Builders of welding and assembly fixtures need an air-powered clamp that swings an arm onto the work and keeps it held. Lines are often vented overnight or in an emergency, and the work must not come loose then. It must also open again on air alone, even when the work has sprung hard against the arm.

The user drills or welds a contact piece to the arm and shims it to the job. When closed, the arm points along the body. The clamp works among weld dust and spatter, for about half a million cycles before repair. Position switches may be added later. One fitter lifts it into place.

The maker is a machine shop for fixture equipment. It can pay for one set of special tooling for the body. One fitter assembles each clamp at a bench with a hand press.

| Need | Target or limit |
|---|---|
| Yearly volume | 2,000 |
| Factory cost | at most 400 euros |
| Air supply | 5 bar working, 6 bar maximum |
| Clamping torque at 5 bar | at least 400 Nm over the last 1.5° of swing |
| Holding torque, air off | 1,600 Nm, no permanent set |
| Opening | at least 85°, at 5 bar, even from the full holding load |
| Tooling on the arm | up to 2.5 kg, without a hard knock on opening |
| Arm reach beyond the body, closed | at least 100 mm |
| Length without arm | at most 500 mm |
| Mass | at most 14 kg |
| Air connections | 1/2 inch pipe ports (ISO 7); one 3/8 inch and one 1/4 inch tube |
| Existing fixture seat | foot 114.3 mm square; two rows of three holes, rows 88.9 mm apart, pitch 25.4 mm, usable face on or edge on; outer holes for 1/2 inch bolts, middle ones for 12.7 mm dowels |

---

**Two torques, one of them without air**

The clamp has to push with 400 Nm and then hold 1,600 Nm with no air at all. I size the holding parts for 1,800 Nm to keep a margin.

A cylinder working straight on a crank fails both needs. An 82.55 mm bore gives 5,352 mm² × 0.5 MPa = 2.68 kN, so 400 Nm takes a 150 mm crank. Swinging that through 85° takes a stroke of about 200 mm, once in the cylinder and once in front of it. With piston and end blocks the body passes 500 mm. Trapped air would not hold either: 1,600 Nm on that crank is 10.7 kN, or 20 bar on this piston.

I choose a toggle that runs just past centre. It multiplies the thrust where the arm meets the work, and then holds by its shape.

**Crank, bore and length**

The pivot stands 41.275 mm off the cylinder axis, and the crank has a radius of 50 mm. The links start within 13° of the rod's line and finish square to it. At 1.5° before closing they are 15.0° from centre, and the torque is 2.68 kN × 50 mm × cos 13.5° / sin 15.0° = 503 Nm.

A crank no longer than the offset would give 455 Nm. At a friction of 0.1 the plain joints take about 60 Nm of that, which leaves 395 Nm even before the seals take their part. The longer crank needs no wider head and no longer cylinder; it costs some opening angle.

A 63 mm bore would save weight, but it needs a crank of about 67 mm for 400 Nm, even without friction. For 85° of opening its stroke grows to about 116 mm, once in the tube and once in the head, so that clamp would be about 510 mm long. The 82.55 mm bore with 87.6 mm of stroke opens the arm 86° and keeps the body at 450.6 mm.

**Where the sideways force goes**

At 1,800 Nm the links carry 1,800 / 0.05 = 36 kN across the cylinder axis. The rod and its guide must not see this. Plain shoes in a track would take it, but at a friction of 0.1 even the 32 kN of the brief's load resists opening with 3.2 kN. Air at 5 bar on the rod side gives only 2.4 kN.

So the shaft carries two needle track rollers, 38.1 mm across and 14.3 mm wide, in tracks in the two body halves. Each takes 18 kN against a static rating of 34 kN. A roller touches its wall over 9.3 mm, and the contact pressure is about 1,900 MPa. Soft steel would dent, so the tracks are induction hardened and ground. The track is set 0.05 mm toward the pivot, which puts the rollers on the wall that holds the lock.

**Past centre, and no rattle**

The shaft stops 0.5 mm past centre, where the piston's raised land meets the rod-end block. A load on the arm then pushes the piston further onto that block, with 36 kN × 0.5 / 41.4 = 0.43 kN. A soft bumper here would spring the toggle back through centre, so only the open end has one.

Stacked tolerances would swamp 0.5 mm. The rod therefore screws into the coupling, is set to a gauge and is locked with a jam nut.

The links are 0.1 mm longer than the pivot's offset, which takes up joint play and presses the arm's heel on a square stop. The stop's four faces differ in steps of 0.03 mm. One step moves the link pin by about 0.07 mm, so turning the stop takes up tolerance and wear.

**A body from one die**

Two halves stand 25.4 mm apart with arm, links and coupling between them. Milling each from solid would start with an 11 kg block. The brief allows one set of tooling, so both halves come from a single closed-die forging in C45, symmetric about its centreline. Only the machining makes them left and right. The forging needs a flat parting, 3 to 5° of draft, round edges and 1.5 mm of stock. A cross rib backs the track near the locked roller.

**Moving parts**

The arm is 25 mm thick and 44.5 mm deep, laser cut from 42CrMo4 plate bought at 30 HRC. It can still be drilled, and it needs no heat treatment in the shop. Its weakest section is at the link bore: 1,800 Nm × 38 mm / 181,000 mm⁴ = 380 MPa, about half the yield strength.

Welding to the arm would need preheating, because 42CrMo4 hardens beside a weld. A weld made cold can crack and drop the contact piece. So a pad of S355, cut from 25 × 10 mm flat bar, is screwed to the arm's front edge, and comes off for welding. The work presses it onto the arm, with up to 1,800 / 0.105 = 17.1 kN, and its two M8 screws only have to stop it sliding. At a friction of 0.2 the work can drag it with 3.4 kN. Tightened to 20 Nm, each screw adds about 12 kN, so even at a friction of 0.1 the pad holds (17.1 + 2 × 12) × 0.1 = 4.1 kN.

The links are 6 mm C45 plate, laser cut, hardened and ground. The smallest bearing area gives 18 kN / (17 × 6 mm) = 176 MPa. Shaft, pin and their bushings are 100Cr6, turned, hardened and ground. Grease grooves in the shaft, the pin and the pivot bushing hold molybdenum grease from assembly.

**A light cylinder**

Tube, piston and end blocks are aluminium 6061-T6. Steel for the tube and blocks would add about 3.5 kg. The tube is bought drawn to size, then hard anodised and polished, which saves boring and honing. It also lets a magnet in the piston work switches clipped to the tie bolts. The blocks are milled from square bar and anodised.

A bronze gland guides the hard-chromed rod, and a wiper keeps dust out. Its body fits the block's bore and its flange fits a recess in the head, which centres the two. A 3.2 mm throttle behind each port slows the piston, and a polyurethane washer takes the knock at the open end.

Rollers, seals, bumper, magnet strip, bolts, pad screws, nuts, dowel and fittings are bought. The rollers are a bearing maker's special.

**Order at the bench**

1. Press the bushings into arm and coupling, and screw the weld pad to the arm. Press shaft and pin into one link, lay on arm and coupling, and press on the second link. Collars set the depth.
2. Add rollers and pivot bushing. Put dowel and stop in the rear half.
3. Build up the piston on the rod and the seals in the gland. Stack cap, bumper, tube, piston and rod-end block.
4. Run on the jam nut, screw rod and coupling together, set the travel past centre and lock it.
5. Close the halves round the linkage with two bolts, and draw the cylinder to the head with four tie bolts.
6. Fit the air fittings, test, and apply the label.

**Check against the brief**

- Clamping torque: to be tested. It is 503 Nm at 1.5° without friction. At a friction of 0.1 the plain joints take about 65 Nm of this, which leaves 438 Nm. The seals may take about 0.2 kN of the thrust before it falls below 400 Nm.
- Holding torque: to be tested. Rollers, arm and links pass at 1,800 Nm by the sums above; the root corner of the track, which ends 26 mm past the centre of the locked rollers, needs a load test. Before that its stress has to be worked out, because each 18 kN acts about 12 mm off the middle of a track floor only 9.3 mm thick, and 8.3 mm at the sunk panel.
- Opening angle: met, 86°.
- Opening under load: to be tested. With greased joints at a friction of 0.1, I estimate 1.5 kN of the available 2.4 kN.
- Knock with 2.5 kg of tooling: to be tested.
- Reach: met, 158.3 + 188 − 235 = 111 mm.
- Length: met, 450.6 mm.
- Mass: missed, at an estimated 15.5 kg. Most of it is in the steel head, where the wide rollers and the high rib over their track cost weight. Does the buyer accept this? If not, the halves must be aluminium with hardened steel track strips, whose strength and cost have to be worked out; the model doesn't have them. The die waits for the answer.
- Air supply and connections: sizes met, with two 1/2 inch ports and fittings for one 1/4 inch and one 3/8 inch tube; tightness at 6 bar to be tested.
- Fixture seat: foot and holes met, 114.3 mm square with rows 88.9 mm apart; edge-on use stays open. Face on, the clamp is bolted through one half with nuts in the gap, because bolts through both halves would cross an open gap. Edge on, the head stands about 11 mm beyond the foot, so the fixture plate must end below it, and on the port side also above the air fittings. Do the buyer's existing plates allow this?
- Half a million cycles: to be tested. The plain joints are steel on steel and have no grease nipples.
- Weld dust and spatter: not shown. The wiper guards only the rod; tracks, rollers and joints lie open in the gap. A cover isn't in the model yet and has to be designed.
- Cost at 2,000 a year: not costed. The shared die, drawn tube and ready-hardened plate serve it, but parts and labour must be summed against the 400 euros before the die is ordered.

Two more points stay open. A welded contact piece must press within the length of its pad, because a load beyond the ends would tip the pad and pull on its screws. It must also leave the two screw heads within reach, with 50 − 14 = 36 mm between their counterbores. The buyer has to say whether that suits the work. The wall beside each port thread is only 3.8 mm, and a taper fitting wedges it outward: a safe tightening torque has to be worked out, or the wall thickened.

design.py (build123d, millimetres) builds the pieces and their assembly, and ends with product, the parts list, where each made piece names the folder of its shop programs. Its other words: bodies: what moves as one, the first standing still; joins: how the copies of a body hold; joints: a tree, each at 0 in the pose drawn; holds_by: the pair that keeps a setting, or hand, or load; flexible: thin and springy; stops: copies that meet at the end of a range; loops: pins that close a linkage; order: each copy with the way it comes from, and how far; show: about six seconds of the product at work; stands: false if it is held, hung or bolted down; mounted: what a wall, door or bench holds; yearly: how many are made in a year; spec: the ratings, loads, sizes and flows of such a product.

FILE: design.py
"""Pneumatic locking power clamp: a tie-rod cylinder swings an arm through a roller-guided toggle."""
from functools import cache
from math import acos, atan2, cos, degrees, hypot, radians, sin, sqrt, tan

from build123d import *


# Threads: (major diameter, pitch)
BOLT = (15.875, 1.411)  # 5/8-18 UNF
TIE = (9.525, 1.058)  # 3/8-24 UNF
ROD_THREAD = (19.05, 1.588)  # 3/4-16 UNF
PORT = (20.955, 1.814)

# Body halves: X across, Y up from the base, Z out from the inner face
HEAD_W, HEAD_L, HEAD_R = 136.7, 235, 17
GAP = 25.4  # between the halves
PLATE, RIB = 11.1, 23.8  # heights over the inner face
RIB_W, WEB_W, CROSS_W, CROSS_Y, SCALLOP_R = 56, 62, 19, 199.7, 20
FOOT_W, FOOT_L, PAD_W = 114.3, 101, 25.4
PAD = (FOOT_W - GAP) / 2  # the foot is square
FLANGE, FLANGE_W, BOSS, BOSS_X, BOSS_L = 39, 6, 31, 25, 21
BADGE, BADGE_Y = (35, 16.5, 1), 222  # a raised field: width, length, height
PANEL, PANEL_Y = (40, 82, 1), 173  # a sunk field, left plain
RELIEF, RELIEF_X = (16, 14, 2.3), 17  # room for the nuts of the edge-mounting bolts
RELIEF_END = (10, 17, 3.175)  # length, width and corner of each relief's end, which is milled
WALL_FROM, WALL_R, WALL_FLOOR, WALL_FILLET = 29.5, 5.556, RIB + 0.3, 0.762  # the pads' inner walls are milled square, as seats for those nuts
DRAFT, STOCK, EDGE_R, ROOT_R = 5, 1.5, 2, 3
RIM_DRAFT, FORGED_BASE = 3, -3.9
ROW, FIRST_HOLE, HOLE_PITCH = 44.45, 38.1, 25.4
MOUNT_HOLES = [(FIRST_HOLE + k * HOLE_PITCH, d) for k, d in enumerate((13.5, 12.7, 13.5))]  # 1/2 inch bolts, a dowel between
HOLE_CHAMFER = 0.4
TRACK_W, TRACK_DEPTH, TRACK_R = 38.2, 14.5, 2.286
CRANK, PIVOT_X = 50, 41.275  # crank radius; the pivot's offset from the cylinder axis
PIVOT, SPACER_AT, STOP_AT, DOWEL_AT = (PIVOT_X, 158.3), (-44, 120.3), (50.8, 125), (-58.6, 109.8)
BOLT_HOLE, SEAT, SEAT_PILOT = 16, 19.05, 21
DOWEL_HOLE = {1: 9.55, -1: 9.5}  # the front half slips on; the rear one is a press fit
PIVOT_SEAT = (25.38, 5)  # a counterbore that locates the pivot bushing
SOCKET_ROOM, SOCKET_FLOOR = 38.1, PLATE + 2.5  # cut into the pad's end, for a socket on the lower nut
TIE_AT, TIE_TAP, TIE_DRILL = 35.05, 21, (8.5, 23)

# Arm: X across the bar, Y along it from the pivot
ARM_T, ARM_W, ARM_L, ARM_BACK, ARM_R = 25, 44.5, 188, -10.3, 4.5
HUB_R, LUG_R, GUSSET_L, WAIST_R, WAIST_X, HEEL_X = 20.5, 22, 100, 10, 12, 10
LUG_T, RECESS_R, LINK_SWEEP = 12.6, 19, (170, 219)
EYE = 25.4  # both bores

# Weld pad, on the arm's front edge; places are measured along the arm from the pivot
WELD_PAD, WELD_PAD_AT, PAD_SCREWS_AT = (66, 10), 138, (113, 163)  # pad: length, thickness
PAD_SCREW, PAD_SCREW_L, PAD_SCREW_HEAD = (8, 1.25), 16, (13, 5, 5)  # head: diameter, height, socket
PAD_SCREW_TAP, PAD_SCREW_DRILL = 14, (6.8, 17)
PAD_SCREW_ROOM = (9, 14, 5.5)  # hole, counterbore and its depth

# Linkage
PRESS, PLAY, CLOSES = 0.035, 0.03, 0.02  # a bushing's bore closes as it is pressed in
WEDGE = 0.1  # the links' extra length takes up 0.07 of play, and the rest preloads the heel on the stop
LINK_L, LINK_W, LINK_T = PIVOT_X + WEDGE, 34.9, 6
COLLAR_L, GREASE_GROOVE = ARM_T - 2 * LINK_T, (1.6, 0.5)  # the links are pressed up to the collars; groove: width, depth
ROLLER_D, ROLLER_W, ROLLER_EDGE, JOURNAL = 38.1, 14.3, 2.5, 22.225
TRACK_X = (TRACK_W - ROLLER_D) / 2  # toward the pivot, so that the rollers lie on the wall that holds the lock
PIN_D, PIN_SEAT, SHAFT_D, SHAFT_SEAT = 19.05, 17, 24.4, 22.4  # collars, and the links' seats
PIN_STEPS = [(PIN_D, COLLAR_L), (PIN_SEAT, ARM_T)]  # diameter, length
SHAFT_STEPS = [(SHAFT_D, COLLAR_L), (SHAFT_SEAT, ARM_T), (JOURNAL, ARM_T + 2 * ROLLER_W)]  # the links pass clear over the raceways
LINK_HOLES = [(0, SHAFT_SEAT - PRESS), (LINK_L, PIN_SEAT - PRESS)]
COUPLING_EYE = 29
BUSH, SHAFT_BUSH = [(eye + PRESS, d + PLAY + CLOSES, LUG_T) for eye, d in ((EYE, PIN_D), (COUPLING_EYE, SHAFT_D))]
PIVOT_D, PIVOT_L, SPACER_D, SLEEVE_BORE = EYE - PLAY, GAP + 2 * PIVOT_SEAT[1], 25, 16
STOP_END, STOP_L = 18.9, GAP + 2 * PLATE
STOP_FACES = (10.9, 10.93, 10.96, 10.99)  # top, right, bottom, left: turning the stop takes up tolerance and wear
STOP_Y = STOP_AT[1] - (SEAT - STOP_END) / 2  # it lies on the loaded side of its seats
HEEL = PIVOT[1] - STOP_Y - STOP_FACES[0]
NOSE_R, COUPLING_T, COUPLING_L, TONGUE_L, COUPLING_TAP, COUPLING_DRILL = 34.925 / 2, 25.4, 60, 20.5, 29, (17.5, 33)
BREAK, LEAD = 0.5, 1.2  # chamfers: edges, and where a seal or a thread starts

# Cylinder
BORE, TUBE_D, TUBE_L = 82.55, 88.9, 138.1
BLOCK_W, CAP_H, BLOCK_H = 95.25, 28.6, 42.9
TIE_HOLE, TIE_HEAD, TIE_AF, TIE_L = 9.9, 6, 14.3, 228.6
PORT_AT = 14.3  # from the face toward the tube
PORT_TAP, PORT_DRILL = 19.5, (18.653, 22.5)
THROTTLE = 3.2  # behind each port; it holds the piston to about 0.25 m/s
SPIGOT_D, SPIGOT_H, SPIGOT_GROOVE = 82.4, 6.35, (78.6, 1.5, 3.175)  # groove: root, start, width
POCKET_D, POCKET_DEPTH = 38.1, 27
AIR_SLOT = (74, 15.875, 1)  # leads air over the piston where it lies on the rod-end block
BUMPER, BUMPER_SEAT = (63.5, 41.3, 4.8), (63.7, 3.5)  # at the open end only: at the other it would push the toggle out of its lock
ROD_D, ROD_STUD, STUD_IN, ROD_TAIL, ROD_FLATS = 25.4, 38, 22, 27, (22.2, 11)
JOURNAL_L, RELIEF_W, ROD_GROOVE = 13, 3.15, (12.9, 5, 2.65)
PISTON_D, PISTON_L, PISTON_BORE, PISTON_HUB, NUT_ROOM = 82, 36.5, 16, 19, 46
PISTON_LAND = (66, 0.5)  # the stop face, inside the seal groove's root
CUP_GROOVE, WEAR_GROOVE, MAGNET_GROOVE = (69.85, 3.7, 7.1), (79.3, 13.35, 9.8), (73, 15.75, 5)
GLAND_D, GLAND_L, GLAND_BORE = POCKET_D - 0.05, 17, 25.5
PILOT_D, PILOT_DEPTH, FLANGE_ROOM = 57.15, 5, 58  # the gland's flange centres the head on the block
FLANGE_D, FLANGE_L = PILOT_D - 0.25, 2 * PILOT_DEPTH - 0.1
GLAND_GROOVE, ROD_CUP_GROOVE, WIPER_GROOVE = (35, 12, 2.65), (31.75, 3, 5.5), (34.8, 19.9, 5.15)
WIPER_THROAT = 28.8  # leaves the wiper's lip in the open

# Bought parts
NUT_AF, NUT_HEX, NUT_H, BOLT_L = 27, 12, 18, 69.85
DOWEL_D, DOWEL_L, FITTING_IN = 9.53, 44.45, 13.2
JAM_NUT, NEEDLE_PLAY = (28.6, 10.7), 0.02
LABEL, LABEL_Z, LABEL_TURN = (39, 64), 112, -4
BUTTON_R, BUTTON_H, BUTTON_TOP, SOCKET = 12.7, 8.4, 6.5, (9.525, 5.3)  # the bolts' heads
PISTON_CUP_H, ROD_CUP_H, WIPER_H = 6.35, 4.8, 6.2
WEAR_BAND, MAGNET_STRIP = (1.55, 9.4), (3, 4.8)  # thickness and width
ROD_END_FITTING = dict(stem=7, body=(22.2, 5), waist=(9.5, 4), nut=(12.7, 11), bore=6.35)
CAP_FITTING = dict(stem=11, body=(22.2, 8.5), waist=(17, 9.5), nut=(17.5, 6), bore=9.5)

# Heights and travel; swing is counted from the closed arm
TUBE_Z = TIE_HEAD + CAP_H
BLOCK_Z = TUBE_Z + TUBE_L
HEAD_Z = BLOCK_Z + BLOCK_H
SWING, FULL_SWING, PAST_CENTRE = 79, 86.3, 0.5  # as drawn; with the piston on the bumper; the shaft's travel into the lock
BUMPER_Z = TUBE_Z + SPIGOT_H - BUMPER_SEAT[1]
STROKE = BLOCK_Z - SPIGOT_H - PISTON_L - BUMPER_Z - BUMPER[2]
PIN_AT = (PIVOT[0] - CRANK * sin(radians(SWING)), PIVOT[1] + CRANK * cos(radians(SWING)))
SHAFT_Y = PIN_AT[1] - sqrt(LINK_L**2 - PIN_AT[0] ** 2)
LINK_ANGLE = degrees(atan2(PIN_AT[1] - SHAFT_Y, PIN_AT[0]))
TO_LOCK = PIVOT[1] + CRANK + PAST_CENTRE - SHAFT_Y
PISTON_Z = BLOCK_Z - SPIGOT_H - PISTON_L - TO_LOCK
COUPLING_Z = HEAD_Z + SHAFT_Y - COUPLING_L
ROD_L = COUPLING_Z + STUD_IN - ROD_STUD - PISTON_Z - PISTON_L  # between its shoulders

UP = (Align.CENTER, Align.CENTER, Align.MIN)
DOWN = (Align.CENTER, Align.CENTER, Align.MAX)
NORTH = (Align.CENTER, Align.MIN)


def both(points):
    return [(side * x, y) for x, y in points for side in (1, -1)]


def tapped_hole(thread, length, drill):
    """The room of a blind tapped hole below Z = 0; drill is its diameter and full depth."""
    r, depth = drill[0] / 2, drill[1]
    with BuildPart() as hole:
        with BuildSketch(Plane.XZ):
            Polygon((0, 0), (0, -depth - r * tan(radians(20))), (r, -depth), (r, -length), (thread[0] / 2, -length), (thread[0] / 2, 0), align=None)
        revolve(axis=Axis.Z)
    return hole.part


def ring(outer, inner, length, edge=0):
    with BuildPart() as part:
        Cylinder(outer / 2, length, align=UP)
        if inner:
            Hole(inner / 2)
        if edge:
            chamfer(part.edges().filter_by(GeomType.CIRCLE), edge)
    return part.part


def groove(root, start, width, mouth):
    return Pos(0, 0, start) * ring(max(root, mouth), min(root, mouth), width)


def hexagon(across_flats, height):
    with BuildPart() as part:
        with BuildSketch():
            RegularPolygon(across_flats / 2, 6, major_radius=False)
        extrude(amount=height)
        with BuildSketch(Plane.XZ):
            r, corner = across_flats * 0.49, across_flats * 0.58
            rise = (corner - r) * tan(radians(30))
            Polygon((0, 0), (r, 0), (corner, rise), (corner, height - rise), (r, height), (0, height), align=None)
        revolve(axis=Axis.Z, mode=Mode.INTERSECT)
    return part.part


def raised(outline, top, radius):
    """A drafted, round-edged feature of the forging, down to the parting."""
    with BuildPart() as part:
        extrude(Plane.XY.offset(top) * outline, -top - STOCK, taper=-DRAFT)
        fillet(part.edges().group_by(Axis.Z)[-1], radius)
    return part.part


@cache
def half_forging():
    """One symmetric forging gives both halves; it parts at the back of its stock."""
    with BuildSketch() as cross:
        with Locations((0, -20)):
            Rectangle(RIB_W, HEAD_L + 40, align=NORTH)
            Rectangle(WEB_W, SPACER_AT[1] + 20, align=NORTH)
        with Locations((0, CROSS_Y)):
            Rectangle(HEAD_W + 40, CROSS_W)
        with Locations(*both([PIVOT, SPACER_AT])):
            Circle(SCALLOP_R, mode=Mode.SUBTRACT)
        fillet(cross.vertices(), 4.5)
    with BuildSketch() as pads:
        with Locations(*both([(ROW, FOOT_L - 60)])):
            RectangleRounded(PAD_W + 2 * STOCK, 120, ROOT_R)
    with BuildSketch() as bosses:
        with Locations(*both([(BOSS_X + 12, 0)])):
            RectangleRounded(24, 2 * BOSS_L, 7)
    with BuildSketch() as flange:
        with Locations((0, FLANGE_W - 10)):
            RectangleRounded(2 * ROW, 20, ROOT_R)
    features = [(raised(cross.sketch, RIB, EDGE_R), ROOT_R), (raised(pads.sketch, PAD + STOCK, EDGE_R), ROOT_R),
                (raised(bosses.sketch, BOSS, 6), 2.5), (raised(flange.sketch, FLANGE, EDGE_R), 2)]
    with BuildPart() as forging:
        with Locations((0, HEAD_L / 2, -STOCK)):
            Box(HEAD_W + 80, HEAD_L + 80, PLATE + STOCK, align=UP)
        for feature, root in features:
            add(feature)
            fillet(forging.edges(Select.NEW).filter_by(lambda e: e.center().Z > 0), root)
        with BuildSketch(Plane.XY.offset(-STOCK)) as outline:
            with Locations((0, FORGED_BASE)):
                Rectangle(HEAD_W, HEAD_L - FORGED_BASE, align=NORTH)
            base, top = outline.vertices().group_by(Axis.Y)
            fillet(top, HEAD_R)
            fillet(base, 6)
        extrude(amount=PAD + 3 * STOCK, taper=RIM_DRAFT, mode=Mode.INTERSECT)
        fillet(forging.edges(Select.NEW).filter_by(lambda e: e.center().Z > 0), EDGE_R)
        with BuildSketch(Plane.XY.offset(RIB)):
            with Locations((0, BADGE_Y)):
                RectangleRounded(*BADGE[:2], 3)
        extrude(amount=BADGE[2], taper=30)
        with BuildSketch(Plane.XY.offset(RIB)) as panel:
            with Locations((0, PANEL_Y)):
                Polygon((PANEL[0] / 2, 0), (0, PANEL[1] / 2), (-PANEL[0] / 2, 0), (0, -PANEL[1] / 2), align=None)
        extrude(amount=-PANEL[2], taper=30, mode=Mode.SUBTRACT)
        with BuildSketch(Plane.XY.offset(RIB)):
            with Locations(*both([(RELIEF_X, y) for y, _ in MOUNT_HOLES[::2]])):
                RectangleRounded(*RELIEF[:2], 3.5)
        extrude(amount=-RELIEF[2], taper=30, mode=Mode.SUBTRACT)
        fillet(forging.edges(Select.LAST).group_by(Axis.Z)[0], EDGE_R)
    return forging.part


@cache
def half_milled():
    """All the machining that the two halves have in common."""
    with BuildPart() as holes:
        for y, d in MOUNT_HOLES:
            with Locations(*[(x, y, PAD) for x in (ROW, -ROW)]):
                Cylinder(d / 2, PAD, align=DOWN)
                Cone(d / 2, d / 2 + HOLE_CHAMFER, HOLE_CHAMFER, align=DOWN)
            with Locations((0, y, ROW - GAP / 2)):  # for mounting edge on
                Cylinder(d / 2, FOOT_W, rotation=(0, 90, 0))
        with Locations(Plane.XZ * Pos(0, -GAP / 2)):
            Cylinder(PILOT_D / 2, PILOT_DEPTH, align=DOWN)
            with Locations((TIE_AT, TIE_AT), (-TIE_AT, TIE_AT)):
                add(tapped_hole(TIE, TIE_TAP, TIE_DRILL))
    with BuildPart() as seats:
        with BuildSketch(Plane.XY.offset(WALL_FLOOR)):
            with Locations(*both([(ROW - PAD_W / 2 - WALL_R, WALL_FROM + FOOT_L / 2)])):
                SlotCenterToCenter(FOOT_L, 2 * WALL_R, rotation=90)
        extrude(amount=PAD)
        fillet(seats.edges().group_by(Axis.Z)[0], WALL_FILLET)
        with BuildSketch(Plane.XY.offset(RIB - RELIEF[2])):
            with Locations(*both([(ROW - (PAD_W + RELIEF_END[0]) / 2, y) for y, _ in MOUNT_HOLES[::2]])):
                RectangleRounded(*RELIEF_END)
        extrude(amount=PAD)
    with BuildPart() as half:
        add(half_forging())
        with BuildSketch():  # inner face, base, pad faces and pad sides
            Rectangle(FOOT_W, FOOT_L, align=NORTH)
            with Locations((0, FOOT_L)):
                Rectangle(HEAD_W + 10, HEAD_L, align=NORTH)
        extrude(amount=PAD, mode=Mode.INTERSECT)
        add(seats.part, mode=Mode.SUBTRACT)
        add(holes.part, mode=Mode.SUBTRACT)
    return half.part


def handed_places(hand):
    """Pivot, spacer, stop and dowel; hand is 1 in the front half and -1 in the rear one."""
    return [(hand * x, y) for x, y in (PIVOT, SPACER_AT, STOP_AT, DOWEL_AT)]


def make_half(hand):
    pivot, spacer, stop, dowel = handed_places(hand)
    with BuildPart() as half:
        add(half_milled())
        with BuildSketch(Plane.XZ):
            with Locations((hand * TRACK_X, 0)):
                RectangleRounded(TRACK_W, 2 * TRACK_DEPTH, TRACK_R)
        extrude(amount=-HEAD_L - 1, mode=Mode.SUBTRACT)
        with BuildSketch():
            with Locations(pivot, spacer):
                Circle(BOLT_HOLE / 2)
            with Locations(dowel):
                Circle(DOWEL_HOLE[hand] / 2)
            with Locations(stop):
                Circle(SEAT_PILOT / 2)
                Rectangle(SEAT, SEAT)
        extrude(amount=RIB, mode=Mode.SUBTRACT)
        with Locations(pivot):
            Cylinder(PIVOT_SEAT[0] / 2, PIVOT_SEAT[1], align=UP, mode=Mode.SUBTRACT)
        with Locations((*spacer, SOCKET_FLOOR)):
            Cylinder(SOCKET_ROOM / 2, PAD, align=UP, mode=Mode.SUBTRACT)
    return half.part


def make_front_half():
    return make_half(1)


def make_rear_half():
    return make_half(-1)


def arm_outline():
    front = ARM_BACK + ARM_W
    tangent = atan2(GUSSET_L - CRANK, ARM_BACK) + acos(LUG_R / hypot(GUSSET_L - CRANK, ARM_BACK))
    gusset = [(ARM_BACK, GUSSET_L), (LUG_R * cos(tangent), CRANK + LUG_R * sin(tangent))]
    with BuildSketch() as outline:
        Polygon((0, 0), (0, -HUB_R + 1), (HEEL_X, -HEEL), (front, -HEEL), (front, ARM_L), (ARM_BACK, ARM_L), *gusset, (-WAIST_X, CRANK), (-WAIST_X, 0), align=None)
        fillet(outline.vertices().filter_by(lambda v: v.X == front or v.Y == ARM_L), ARM_R)
        Circle(HUB_R)
        with Locations((0, CRANK)):
            Circle(LUG_R)
        offset(amount=WAIST_R)
        offset(amount=-WAIST_R)
    return outline.sketch


def link_recess():
    """The room that a link sweeps beside the arm's lug."""
    with BuildSketch() as recess:
        with Locations((0, CRANK)):
            for angle in LINK_SWEEP:
                with Locations(Rot(0, 0, angle) * Pos(LINK_L / 2, 0)):
                    SlotCenterToCenter(LINK_L, 2 * RECESS_R)
    return recess.sketch


def make_arm():
    with BuildPart() as arm:
        extrude(arm_outline(), ARM_T / 2, both=True)
        with Locations((0, 0), (0, CRANK)):
            Hole(EYE / 2)
        for side in (1, -1):
            extrude(Pos(0, 0, side * LUG_T / 2) * link_recess(), ARM_T, dir=(0, 0, side), mode=Mode.SUBTRACT)
        with Locations(*[Pos(ARM_BACK + ARM_W, y, 0) * Rot(0, 90, 0) for y in PAD_SCREWS_AT]):
            add(tapped_hole(PAD_SCREW, PAD_SCREW_TAP, PAD_SCREW_DRILL), mode=Mode.SUBTRACT)
    return arm.part


def make_weld_pad():
    """Z = 0 is the face on the arm; Y runs along the arm."""
    length, thickness = WELD_PAD
    hole, counterbore, depth = PAD_SCREW_ROOM
    with BuildPart() as pad:
        Box(ARM_T, length, thickness, align=UP)
        chamfer(pad.edges().group_by(Axis.Z)[-1], BREAK)
        with Locations(*[(0, y - WELD_PAD_AT, thickness) for y in PAD_SCREWS_AT]):
            CounterBoreHole(hole / 2, counterbore / 2, depth)
    return pad.part


def make_link():
    with BuildPart() as link:
        with BuildSketch():
            with Locations((LINK_L / 2, 0)):
                SlotCenterToCenter(LINK_L, LINK_W)
        extrude(amount=LINK_T)
        for x, d in LINK_HOLES:
            with Locations((x, 0)):
                Hole(d / 2)
            chamfer(link.edges(Select.LAST).filter_by(GeomType.CIRCLE), HOLE_CHAMFER)
    return link.part


def make_coupling():
    with BuildPart() as coupling:
        with BuildSketch():
            Circle(NOSE_R)
            Rectangle(2 * NOSE_R, COUPLING_L, align=(Align.CENTER, Align.MAX))
        extrude(amount=COUPLING_T / 2, both=True)
        with Locations(*[(0, -TONGUE_L, side * (LUG_T + COUPLING_T) / 2) for side in (1, -1)]):
            Box(3 * NOSE_R, COUPLING_L, COUPLING_T, align=(*NORTH, Align.CENTER), mode=Mode.SUBTRACT)
        Hole(COUPLING_EYE / 2)
        with Locations(Plane.XZ.offset(COUPLING_L)):
            add(tapped_hole(ROD_THREAD, COUPLING_TAP, COUPLING_DRILL), mode=Mode.SUBTRACT)
    return coupling.part


def make_stop():
    top, right, bottom, left = STOP_FACES
    with BuildPart() as stop:
        Box(STOP_END, STOP_END, STOP_L)
        chamfer(stop.edges().filter_by(Plane.XY), BREAK)
        with Locations(((right - left) / 2, (top - bottom) / 2)):
            Box(left + right, top + bottom, GAP)
    return stop.part


def greased_pin(steps, bore=0):
    """Symmetric about Z = 0, with a groove round its middle that stores grease."""
    (d, _), (width, depth) = steps[0], GREASE_GROOVE
    with BuildPart() as pin:
        for diameter, length in steps:
            Cylinder(diameter / 2, length)
        if bore:
            Hole(bore / 2)
        ends = pin.edges().group_by(Axis.Z)
        chamfer(ends[0] + ends[-1], BREAK)
        add(groove(d - 2 * depth, -width / 2, width, d + 1), mode=Mode.SUBTRACT)
    return pin.part


def make_roller_shaft():
    return greased_pin(SHAFT_STEPS)


def make_link_pin():
    return greased_pin(PIN_STEPS)


def make_pivot_bushing():
    return greased_pin([(PIVOT_D, PIVOT_L)], SLEEVE_BORE)


def make_bushing():
    return ring(*BUSH, BREAK)


def make_shaft_bushing():
    return ring(*SHAFT_BUSH, BREAK)


def make_spacer():
    return ring(SPACER_D, SLEEVE_BORE, GAP, BREAK)

def end_block(height):
    """Z = 0 is the face toward the tube; the spigot stands above it and the port looks along -X."""
    with BuildPart() as block:
        Box(BLOCK_W, BLOCK_W, height, align=DOWN)
        chamfer(block.edges().filter_by(Plane.XY), BREAK)
        Cylinder(SPIGOT_D / 2, SPIGOT_H, align=UP)
        chamfer(block.edges().group_by(Axis.Z)[-1], BREAK)
        add(groove(*SPIGOT_GROOVE, BORE), mode=Mode.SUBTRACT)
        with Locations((0, 0, SPIGOT_H)):
            Cylinder(POCKET_D / 2, POCKET_DEPTH, align=DOWN, mode=Mode.SUBTRACT)
        with GridLocations(2 * TIE_AT, 2 * TIE_AT, 2, 2):
            Hole(TIE_HOLE / 2)
        with Locations(Plane((-BLOCK_W / 2, 0, -PORT_AT), z_dir=(-1, 0, 0))):
            add(tapped_hole(PORT, PORT_TAP, PORT_DRILL), mode=Mode.SUBTRACT)
            Cylinder(THROTTLE / 2, BLOCK_W / 2, align=DOWN, mode=Mode.SUBTRACT)
    return block.part


def make_rear_cap():
    with BuildPart() as cap:
        add(end_block(CAP_H))
        with Locations((0, 0, SPIGOT_H)):
            Cylinder(BUMPER_SEAT[0] / 2, BUMPER_SEAT[1], align=DOWN, mode=Mode.SUBTRACT)
    return cap.part


def make_rod_end_block():
    with BuildPart() as block:
        add(end_block(BLOCK_H))
        with BuildSketch(Plane.XY.offset(SPIGOT_H)):
            SlotOverall(*AIR_SLOT[:2])
        extrude(amount=-AIR_SLOT[2], mode=Mode.SUBTRACT)
        with Locations(Pos(0, 0, -BLOCK_H) * Rot(180, 0, 0)):
            CounterBoreHole(POCKET_D / 2, FLANGE_ROOM / 2, PILOT_DEPTH)
        mouth = block.edges().filter_by(GeomType.CIRCLE).filter_by(lambda e: abs(e.radius - POCKET_D / 2) < 0.01)
        chamfer(mouth.sort_by(Axis.Z)[0], LEAD)
    return block.part


def make_tube():
    with BuildPart() as tube:
        add(ring(TUBE_D, BORE, TUBE_L))
        chamfer(tube.edges().filter_by(GeomType.CIRCLE).sort_by(SortBy.RADIUS)[:2], LEAD)
    return tube.part

def make_piston():
    root, start, width = CUP_GROOVE
    with BuildPart() as piston:
        add(ring(PISTON_D, 0, PISTON_L - PISTON_LAND[1], BREAK))
        Cylinder(PISTON_LAND[0] / 2, PISTON_L, align=UP)
        Hole(PISTON_BORE / 2)
        Cylinder(NUT_ROOM / 2, PISTON_L - PISTON_HUB, align=UP, mode=Mode.SUBTRACT)
        with Locations((0, 0, PISTON_L)):
            Cone(PISTON_BORE / 2, PISTON_BORE / 2 + LEAD, LEAD, align=DOWN, mode=Mode.SUBTRACT)
        for sizes in (CUP_GROOVE, (root, PISTON_L - start - width, width), WEAR_GROOVE, MAGNET_GROOVE):
            add(groove(*sizes, BORE), mode=Mode.SUBTRACT)
    return piston.part


def neck(thread):
    """The diameter of the relief behind a thread."""
    return round(thread[0] - 1.4 * thread[1], 1)


def make_rod():
    """Z = 0 is the shoulder that the piston bears on."""
    root, start, width = ROD_GROOVE
    with BuildPart() as rod:
        Cylinder(ROD_D / 2, ROD_L, align=UP)
        chamfer(rod.edges().group_by(Axis.Z)[-1], LEAD)
        Cylinder(ROD_THREAD[0] / 2, ROD_L + ROD_STUD, align=UP)
        Cylinder(BOLT[0] / 2, JOURNAL_L + ROD_TAIL, align=DOWN)
        ends = rod.edges().group_by(Axis.Z)
        chamfer(ends[0] + ends[-1], LEAD)
        add(groove(root, -start - width, width, ROD_D), mode=Mode.SUBTRACT)
        for thread, at in ((ROD_THREAD, ROD_L), (BOLT, -JOURNAL_L - RELIEF_W)):
            add(groove(neck(thread), at, RELIEF_W, ROD_D), mode=Mode.SUBTRACT)
        with Locations(*[(side * (ROD_FLATS[0] + ROD_D) / 2, 0, ROD_L) for side in (1, -1)]):
            Box(ROD_D, ROD_D, ROD_FLATS[1], align=DOWN, mode=Mode.SUBTRACT)
    return rod.part


def make_gland():
    with BuildPart() as gland:
        Cylinder(GLAND_D / 2, GLAND_L, align=UP)
        with Locations((0, 0, GLAND_L)):
            Cylinder(FLANGE_D / 2, FLANGE_L, align=UP)
        Hole(GLAND_BORE / 2)
        with Locations((0, 0, WIPER_GROOVE[1])):
            Cylinder(WIPER_THROAT / 2, FLANGE_L, align=UP, mode=Mode.SUBTRACT)
        ends = gland.edges().group_by(Axis.Z)
        chamfer(ends[0] + ends[-1], BREAK)
        add(groove(*GLAND_GROOVE, POCKET_D), mode=Mode.SUBTRACT)
        for sizes in (ROD_CUP_GROOVE, WIPER_GROOVE):
            add(groove(*sizes, ROD_D), mode=Mode.SUBTRACT)
    return gland.part


# Bought parts

def make_bolt():
    with BuildPart() as bolt:
        with BuildSketch(Plane.XZ):
            with BuildLine():
                r, crown, rim = BOLT[0] / 2, (BUTTON_TOP, BUTTON_H), (BUTTON_R, LEAD)
                Polyline(crown, (0, BUTTON_H), (0, -BOLT_L), (r - LEAD, -BOLT_L), (r, LEAD - BOLT_L), (r, 0), (BUTTON_R, 0), rim)
                RadiusArc(rim, crown, -BUTTON_R)
            make_face()
        revolve(axis=Axis.Z)
        with BuildSketch(Plane.XY.offset(BUTTON_H)):
            RegularPolygon(SOCKET[0] / 2, 6, major_radius=False)
        extrude(amount=-SOCKET[1], mode=Mode.SUBTRACT)
    return bolt.part


def make_lock_nut():
    with BuildPart() as nut:
        add(hexagon(NUT_AF, NUT_HEX))
        with Locations((0, 0, NUT_HEX)):
            Cone(NUT_AF / 2 - 1, NUT_AF / 2 - 3.5, NUT_H - NUT_HEX, align=UP)
        with Locations((0, 0, NUT_HEX + 1)), PolarLocations(NUT_AF / 3, 6):
            Box(NUT_AF / 3, 0.7, NUT_H, align=UP, mode=Mode.SUBTRACT)
        Hole(BOLT[0] / 2)
    return nut.part


def make_jam_nut():
    with BuildPart() as nut:
        add(hexagon(*JAM_NUT))
        Hole(ROD_THREAD[0] / 2)
    return nut.part


def make_roller():
    with BuildPart() as roller:
        Cylinder(ROLLER_D / 2, ROLLER_W, align=UP)
        fillet(roller.edges().filter_by(GeomType.CIRCLE), ROLLER_EDGE)
        Hole((JOURNAL + NEEDLE_PLAY) / 2)
    return roller.part


def make_tie_bolt():
    with BuildPart() as bolt:
        Cylinder(TIE[0] / 2, TIE_L, align=DOWN)
        chamfer(bolt.edges().group_by(Axis.Z)[0], BREAK)
        add(hexagon(TIE_AF, TIE_HEAD))
    return bolt.part


def make_pad_screw():
    d, height, socket = PAD_SCREW_HEAD
    with BuildPart() as screw:
        Cylinder(PAD_SCREW[0] / 2, PAD_SCREW_L, align=DOWN)
        chamfer(screw.edges().group_by(Axis.Z)[0], BREAK)
        Cylinder(d / 2, height, align=UP)
        with BuildSketch(Plane.XY.offset(height)):
            RegularPolygon(socket / 2, 6, major_radius=False)
        extrude(amount=-3, mode=Mode.SUBTRACT)
    return screw.part


def make_fitting(stem, body, waist, nut, bore):
    """Z = 0 is the port's face; body, waist and nut are (across, length)."""
    with BuildPart() as fitting:
        with Locations((0, 0, -FITTING_IN)):
            Cylinder(PORT[0] / 2, FITTING_IN + stem, align=UP)
        with Locations((0, 0, stem)):
            add(hexagon(*body))
        with Locations((0, 0, stem + body[1])):
            Cylinder(waist[0] / 2, waist[1], align=UP)
        with Locations((0, 0, stem + body[1] + waist[1])):
            add(hexagon(*nut))
        Hole(bore / 2)
    return fitting.part


def make_o_ring(bore, cord):
    return Torus((bore + cord) / 2, cord / 2)


def make_u_cup(inner, outer, height):
    """Its lips point along +Z, and stand free a little beyond both faces that they seal."""
    a, b = inner / 2, outer / 2
    s = b - a
    with BuildPart() as cup:
        with BuildSketch(Plane.XZ):
            Polygon((a + 0.1, 0), (b - 0.1, 0), (b + 0.08 * s, height), (b - 0.25 * s, height), (a + s / 2, height / 2), (a + 0.25 * s, height), (a - 0.08 * s, height), align=None)
        revolve(axis=Axis.Z)
    return cup.part


def make_wiper():
    a, b, height = ROD_D / 2, WIPER_GROOVE[0] / 2, WIPER_GROOVE[2] - 0.2
    with BuildPart() as wiper:
        with BuildSketch(Plane.XZ):
            Polygon((a + 0.6, 0), (b, 0), (b, height), (a + 1.5, height), (a + 0.4, WIPER_H), (a - 0.5, WIPER_H), (a + 0.6, height / 2), align=None)
        revolve(axis=Axis.Z)
    return wiper.part


def make_split_ring(bore, thickness, width):
    with BuildPart() as band:
        with Locations((0, 0, -width / 2)):
            add(ring(bore + 2 * thickness, bore, width))
        with Locations((BORE / 2, 0)):
            Box(BORE / 2, 2, PISTON_L, mode=Mode.SUBTRACT)
    return band.part


def make_label():
    with BuildPart() as label:
        with Locations((0, 0, -LABEL[1])):
            add(ring(TUBE_D + 0.3, TUBE_D, 2 * LABEL[1]))
        with BuildSketch(Plane.XZ):
            RectangleRounded(*LABEL, 3)
        extrude(amount=TUBE_D, mode=Mode.INTERSECT)
    return label.part


def in_head(x, y, toward_viewer=0, turn=0):
    return Pos(0, 0, HEAD_Z) * Rot(90, 0, 0) * Pos(x, y, toward_viewer) * Rot(0, 0, turn)


def on_arm(y, out=0):
    """On the arm's front edge, looking out from it."""
    return in_head(*PIVOT, 0, SWING) * Pos(ARM_BACK + ARM_W + out, y, 0) * Rot(0, 90, 0)


def on_axis(z, flip=False):
    return Pos(0, 0, z) * Rot(180 * flip, 0, 0)


def in_port(z, turn):
    return Pos(-BLOCK_W / 2, 0, z) * Rot(0, -90, 0) * Rot(0, 0, turn)


def middle(sizes):
    return sizes[1] + sizes[2] / 2


if __name__ == "__main__":
    link, roller, bolt, nut, tie_bolt = make_link(), make_roller(), make_bolt(), make_lock_nut(), make_tie_bolt()
    tube_ring, piston_cup = make_o_ring(78, 2.5), make_u_cup(CUP_GROOVE[0], BORE, PISTON_CUP_H)
    pad_screw, pad_seat = make_pad_screw(), WELD_PAD[1] - PAD_SCREW_ROOM[2]
    outside, gland_z = GAP / 2 + PLATE, HEAD_Z - PILOT_DEPTH - GLAND_L
    cup_heel = CUP_GROOVE[1] + CUP_GROOVE[2]
    assembly = Compound(children=[
        in_head(0, 0, GAP / 2) * make_front_half(),  # Front half-1
        in_head(0, 0, -GAP / 2) * Rot(0, 180, 0) * make_rear_half(),  # Rear half-1
        in_head(*PIVOT, 0, SWING) * make_arm(),  # Arm-1
        on_arm(WELD_PAD_AT) * make_weld_pad(),  # Weld pad-1
        *[on_arm(y, pad_seat) * pad_screw for y in PAD_SCREWS_AT],  # Pad screw
        in_head(*PIVOT) * make_pivot_bushing(),  # Pivot bushing-1
        in_head(*SPACER_AT, -GAP / 2) * make_spacer(),  # Spacer-1
        in_head(STOP_AT[0], STOP_Y) * make_stop(),  # Stop-1
        in_head(*DOWEL_AT, -DOWEL_L / 2) * ring(DOWEL_D, 0, DOWEL_L, BREAK),  # Dowel-1
        *[in_head(*at, -outside) * Rot(180, 0, 0) * bolt for at in (PIVOT, SPACER_AT)],  # Bolt
        *[in_head(*at, outside, turn) * nut for at, turn in ((PIVOT, 32), (SPACER_AT, 2))],  # Lock nut
        *[in_head(0, SHAFT_Y, z, LINK_ANGLE) * link for z in (-ARM_T / 2, ARM_T / 2 - LINK_T)],  # Link
        in_head(0, SHAFT_Y) * make_roller_shaft(),  # Roller shaft-1
        in_head(*PIN_AT) * make_link_pin(),  # Link pin-1
        in_head(*PIN_AT, -LUG_T / 2) * make_bushing(),  # Bushing-1
        in_head(0, SHAFT_Y, -LUG_T / 2) * make_shaft_bushing(),  # Shaft bushing-1
        *[in_head(0, SHAFT_Y, z) * roller for z in (-GAP / 2 - ROLLER_W, GAP / 2)],  # Roller
        in_head(0, SHAFT_Y) * make_coupling(),  # Coupling-1
        on_axis(COUPLING_Z, True) * make_jam_nut(),  # Jam nut-1
        on_axis(PISTON_Z + PISTON_L) * Rot(0, 0, 90) * make_rod(),  # Rod-1
        on_axis(PISTON_Z) * make_piston(),  # Piston-1
        on_axis(PISTON_Z + PISTON_L - PISTON_HUB, True) * nut,  # Lock nut-3
        on_axis(PISTON_Z + PISTON_L - middle(ROD_GROOVE)) * make_o_ring(13, 2),  # Piston O-ring-1
        on_axis(PISTON_Z + cup_heel, True) * piston_cup,  # Piston seal-1
        on_axis(PISTON_Z + PISTON_L - cup_heel) * piston_cup,  # Piston seal-2
        on_axis(PISTON_Z + middle(WEAR_GROOVE)) * make_split_ring(WEAR_GROOVE[0], *WEAR_BAND),  # Wear ring-1
        on_axis(PISTON_Z + middle(MAGNET_GROOVE)) * make_split_ring(MAGNET_GROOVE[0], *MAGNET_STRIP),  # Magnet ring-1
        on_axis(TUBE_Z) * make_rear_cap(),  # Rear cap-1
        on_axis(BUMPER_Z) * ring(*BUMPER),  # Bumper-1
        on_axis(TUBE_Z) * make_tube(),  # Tube-1
        on_axis(BLOCK_Z, True) * make_rod_end_block(),  # Rod-end block-1
        *[on_axis(z) * tube_ring for z in (TUBE_Z + middle(SPIGOT_GROOVE), BLOCK_Z - middle(SPIGOT_GROOVE))],  # Tube O-ring
        on_axis(gland_z) * make_gland(),  # Gland-1
        on_axis(gland_z + middle(GLAND_GROOVE)) * make_o_ring(35, 2),  # Gland O-ring-1
        on_axis(gland_z + ROD_CUP_GROOVE[1] + ROD_CUP_GROOVE[2], True) * make_u_cup(ROD_D, ROD_CUP_GROOVE[0], ROD_CUP_H),  # Rod seal-1
        on_axis(gland_z + WIPER_GROOVE[1]) * make_wiper(),  # Wiper-1
        *[at * on_axis(TIE_HEAD, True) * tie_bolt for at in GridLocations(2 * TIE_AT, 2 * TIE_AT, 2, 2)],  # Tie bolt
        in_port(BLOCK_Z + PORT_AT, 42) * make_fitting(**ROD_END_FITTING),  # Rod-end fitting-1
        in_port(TUBE_Z - PORT_AT, 30) * make_fitting(**CAP_FITTING),  # Cap fitting-1
        Pos(0, 0, LABEL_Z) * Rot(0, 0, LABEL_TURN) * make_label(),  # Label-1
    ])


def made(name, material, finish, **more):
    return {name: {"folder": name.lower().replace(" ", "_").replace("-", "_"), "material": material, "finish": finish, **more}}


def thread(size, male, start, end):
    return {"male": male, "d": size[0], "pitch": size[1], "from": start, "to": end}


def put(*copies, way=None, travel=60):
    return {"put": list(copies), **({"from": way, "travel": travel} if way else {})}


def group(name, *steps):
    return {"group": name, "steps": list(steps)}


def at_head(x, y):
    return [x, 0, HEAD_Z + y]


FRONT, BACK, ABOVE, BELOW, LEFT = [0, -1, 0], [0, 1, 0], [0, 0, 1], [0, 0, -1], [-1, 0, 0]
OFF_ARM = [cos(radians(SWING)), 0, sin(radians(SWING))]  # square to the arm's front edge
STEEL, ALUMINIUM, BEARING_STEEL, FREE_CUTTING = "steel C45", "aluminium 6061-T6", "bearing steel 100Cr6", "free-cutting steel 11SMnPb30"
ALLOY_STEEL = "alloy steel 42CrMo4"
NITRILE = {"material": "rubber NBR", "finish": "black rubber"}
PIPE_FITTING = {"material": "brass C360", "finish": "brass", "threads": [thread(PORT, True, [0, 0, -FITTING_IN], [0, 0, 7])]}

product = {
    "name": "Pneumatic locking power clamp",
    "yearly": 2000,
    "pieces": {
        **made("Front half", STEEL, "#6b5330 phosphate"),
        **made("Rear half", STEEL, "#6b5330 phosphate"),
        **made("Arm", ALLOY_STEEL, "blackened steel"),  # from plate that is sold hardened and tempered to 30 HRC
        **made("Weld pad", "steel S355", "steel"),
        **made("Link", STEEL, "blackened steel"),
        **made("Coupling", STEEL, "blackened steel", threads=[thread(ROD_THREAD, False, [0, -COUPLING_L, 0], [0, COUPLING_TAP - COUPLING_L, 0])]),
        **made("Stop", FREE_CUTTING, "blackened steel"),
        **made("Pivot bushing", FREE_CUTTING, "steel"),
        **made("Spacer", FREE_CUTTING, "blackened steel"),
        **made("Roller shaft", BEARING_STEEL, "steel"),
        **made("Link pin", BEARING_STEEL, "steel"),
        **made("Bushing", BEARING_STEEL, "steel"),
        **made("Shaft bushing", BEARING_STEEL, "steel"),
        **made("Rod", STEEL, "chrome", threads=[thread(ROD_THREAD, True, [0, 0, ROD_L + ROD_STUD], [0, 0, ROD_L])]),
        **made("Piston", ALUMINIUM, "aluminium"),
        **made("Gland", "phosphor bronze", "bronze"),
        **made("Tube", ALUMINIUM, "aluminium"),
        **made("Rear cap", ALUMINIUM, "black anodised"),
        **made("Rod-end block", ALUMINIUM, "black anodised"),
        "Bolt": {"bought": "button head socket bolt 5/8-18 x 2-3/4, short thread", "material": ALLOY_STEEL, "finish": "blackened steel",
                 "threads": [thread(BOLT, True, [0, 0, -BOLT_L], [0, 0, 24 - BOLT_L])]},
        "Lock nut": {"bought": "slotted all-metal heavy lock nut 5/8-18", "material": STEEL, "finish": "zinc steel",
                     "threads": [thread(BOLT, False, [0, 0, 0], [0, 0, NUT_H])]},
        "Jam nut": {"bought": "hex jam nut 3/4-16", "material": STEEL, "finish": "zinc steel", "threads": [thread(ROD_THREAD, False, [0, 0, 0], [0, 0, JAM_NUT[1]])]},
        "Tie bolt": {"bought": "hex bolt 3/8-24 x 9, grade 8", "material": ALLOY_STEEL, "finish": "blackened steel",
                     "threads": [thread(TIE, True, [0, 0, -TIE_L], [0, 0, 32 - TIE_L])]},
        "Pad screw": {"bought": "low head socket screw M8 x 16, 8.8", "material": STEEL, "finish": "zinc steel",
                      "threads": [thread(PAD_SCREW, True, [0, 0, -PAD_SCREW_L], [0, 0, -3])]},
        "Dowel": {"bought": "hardened dowel pin 3/8 x 1-3/4", "material": BEARING_STEEL, "finish": "blackened steel"},
        # A bearing maker's special, greased, with 38 needles 2 x 11.2; ring and needles are one solid
        "Roller": {"bought": "full-complement needle track roller without inner ring 7/8 x 1-1/2 x 9/16, C0 34 kN", "material": BEARING_STEEL, "finish": "steel"},
        "Bumper": {"bought": "polyurethane washer 1-5/8 x 2-1/2 x 3/16, 90 Shore A", "material": "TPU", "finish": "black rubber"},
        "Piston seal": {"bought": "NBR U-cup seal 2-3/4 x 3-1/4 x 1/4", **NITRILE},
        "Rod seal": {"bought": "NBR U-cup seal 1 x 1-1/4 x 3/16", **NITRILE},
        "Wiper": {"bought": "NBR rod wiper 1 x 1-3/8", **NITRILE},
        "Wear ring": {"bought": "split nylon wear ring 3-1/4 x 3/8 x 1/16", "material": "PA6", "finish": "black plastic", "flexible": True},
        "Magnet ring": {"bought": "flexible magnet strip 3 x 4.8", **NITRILE},  # rubber filled with ferrite
        "Tube O-ring": {"bought": "ORING 78x2.5", **NITRILE},
        "Gland O-ring": {"bought": "ORING 35x2", **NITRILE},
        "Piston O-ring": {"bought": "ORING 13x2", **NITRILE},
        "Rod-end fitting": {"bought": "compression fitting R1/2 x 1/4 tube", **PIPE_FITTING},
        "Cap fitting": {"bought": "compression fitting R1/2 x 3/8 tube", **PIPE_FITTING},
        "Label": {"bought": "blank self-adhesive label 40 x 64", "material": "PET", "finish": "white plastic", "flexible": True},
    },
    "bodies": {
        "frame": ["Front half-1"],
        "piston": ["Rod-1", "Piston-1", "Lock nut-3", "Piston O-ring-1", "Piston seal-1", "Piston seal-2", "Wear ring-1", "Magnet ring-1", "Jam nut-1", "Coupling-1", "Shaft bushing-1"],
        "links": ["Link-1", "Link-2", "Roller shaft-1", "Link pin-1"],
        "arm": ["Arm-1", "Bushing-1", "Weld pad-1", "Pad screw-1", "Pad screw-2"],
        "rear roller": ["Roller-1"],
        "front roller": ["Roller-2"],
    },
    "joins": [
        ["Bushing-1", "Arm-1", "press"], ["Shaft bushing-1", "Coupling-1", "press"],
        *[[pin, link, "press"] for pin in ("Roller shaft-1", "Link pin-1") for link in ("Link-1", "Link-2")],
        ["Dowel-1", "Rear half-1", "press"],
        ["Rod-1", "Coupling-1", "glue"],  # thread locker
        ["Bumper-1", "Rear cap-1", "glue"], ["Label-1", "Tube-1", "glue"],
    ],
    "joints": [
        # Seal friction keeps the piston where it is left; at work, air holds it open and the toggle, past centre, holds it shut
        {"name": "stroke", "type": "slide", "on": "frame", "moves": "piston", "at": [0, 0, PISTON_Z], "axis": ABOVE, "range": [TO_LOCK - STROKE, TO_LOCK], "holds_by": ["Piston seal-1", "Tube-1"]},
        {"name": "toggle", "type": "hinge", "on": "piston", "moves": "links", "at": at_head(0, SHAFT_Y), "axis": BACK, "range": [LINK_ANGLE - degrees(acos((PIVOT_X - CRANK) / LINK_L)), LINK_ANGLE + degrees(PAST_CENTRE / LINK_L)]},
        {"name": "swing", "type": "hinge", "on": "frame", "moves": "arm", "at": at_head(*PIVOT), "axis": BACK, "range": [SWING - FULL_SWING, SWING + degrees(WEDGE / CRANK)]},
        *[{"name": f"{side} roll", "type": "hinge", "on": "links", "moves": f"{side} roller", "at": at_head(0, SHAFT_Y), "axis": BACK} for side in ("rear", "front")],
    ],
    "loops": [{"between": ["links", "arm"], "at": at_head(*PIN_AT), "axis": BACK}],
    "stops": [{"joint": "stroke", "at": TO_LOCK - STROKE, "between": ["Piston-1", "Bumper-1"]},
              {"joint": "stroke", "at": TO_LOCK, "between": ["Piston-1", "Rod-end block-1"]},
              {"joint": "swing", "at": SWING, "between": ["Arm-1", "Stop-1"]}],

    "order": [
        group("arm", put("Arm-1"), put("Bushing-1", way=FRONT), put("Weld pad-1", way=OFF_ARM), put("Pad screw-1", "Pad screw-2", way=OFF_ARM)),  # 20 Nm
        group("coupling", put("Coupling-1"), put("Shaft bushing-1", way=FRONT)),
        # The grooves of shaft, pin and pivot bushing are packed with MoS2 grease, and so are the rollers and tracks
        group("linkage", put("Link-1"), put("Roller shaft-1", "Link pin-1", way=FRONT), put("@arm", way=FRONT), put("@coupling", way=FRONT),
              put("Link-2", way=FRONT), put("Roller-1", way=BACK), put("Roller-2", way=FRONT), put("Pivot bushing-1", way=FRONT)),
        group("rear", put("Rear half-1"), put("Dowel-1", "Stop-1", way=FRONT)),  # the stop's lowest face that leaves no shake in the locked arm goes on top
        group("piston", put("Rod-1"), put("Piston O-ring-1", way=BELOW), put("Piston-1", way=BELOW, travel=70), put("Lock nut-3", way=BELOW),
              put("Magnet ring-1", way=BELOW), put("Wear ring-1", way=BELOW), put("Piston seal-1", way=BELOW), put("Piston seal-2", way=ABOVE, travel=250)),
        group("gland", put("Gland-1"), put("Rod seal-1", way=BELOW), put("Wiper-1", way=ABOVE), put("Gland O-ring-1", way=BELOW)),
        group("rod end", put("Rod-end block-1"), put("Tube O-ring-2", way=BELOW), put("@gland", way=ABOVE)),
        put("Rear cap-1"), put("Bumper-1", "Tube O-ring-1", way=ABOVE), put("Tube-1", way=ABOVE), put("@piston", way=ABOVE, travel=170),
        put("@rod end", way=ABOVE, travel=150),  # over a fitting sleeve, which keeps thread and flats off the seals
        # With the piston on the block, the rod is turned by its flats until a gauge shows the shaft past centre; then the jam nut takes 60 Nm
        put("Jam nut-1", way=ABOVE), put("@linkage", way=ABOVE),
        put("@rear", way=BACK, travel=90), put("Bolt-1", "Bolt-2", way=BACK, travel=110), put("Spacer-1", way=FRONT),
        put("Front half-1", way=FRONT), put("Lock nut-1", "Lock nut-2", way=FRONT),  # 110 Nm
        put("Tie bolt-1", "Tie bolt-2", "Tie bolt-3", "Tie bolt-4", way=BELOW, travel=240),  # crosswise to 20 Nm, with thread locker
        put("Rod-end fitting-1", "Cap fitting-1", way=LEFT), put("Label-1", way=FRONT),
    ],
    "show": [{"move": {"stroke": TO_LOCK}, "seconds": 2}, {"move": {"stroke": TO_LOCK}, "seconds": 1},
             {"move": {"stroke": TO_LOCK - STROKE}, "seconds": 2}, {"move": {"stroke": 0}, "seconds": 1}],
    "stands": False,
    "mounted": ["Rear half-1"],  # on a fixture, by either half: face on with the nuts in the gap, or edge on
    "spec": {
        "size": [None, FOOT_W, 451], "grams": 15500,
        "work": [{"drive": "stroke", "by": "fluid", "out": "swing", "travel": 86, "newtons": 420000, "rated": 2670}],
        "loads": [{"joint": "swing", "newton_metres": 1800}, {"in": "Tube-1", "bar": 6}],
        # Each flow ends in its chamber of the cylinder, and leaves by the same port on the return stroke
        "flows": [{"of": "air", "bar": 6, "in": [-80, 0, TUBE_Z - PORT_AT], "out": [30, 0, TUBE_Z + SPIGOT_H + 4], "bore": 3},
                  {"of": "air", "bar": 6, "in": [-72, 0, BLOCK_Z + PORT_AT], "out": [30, 0, BLOCK_Z - 30], "bore": 3}],
    },
}
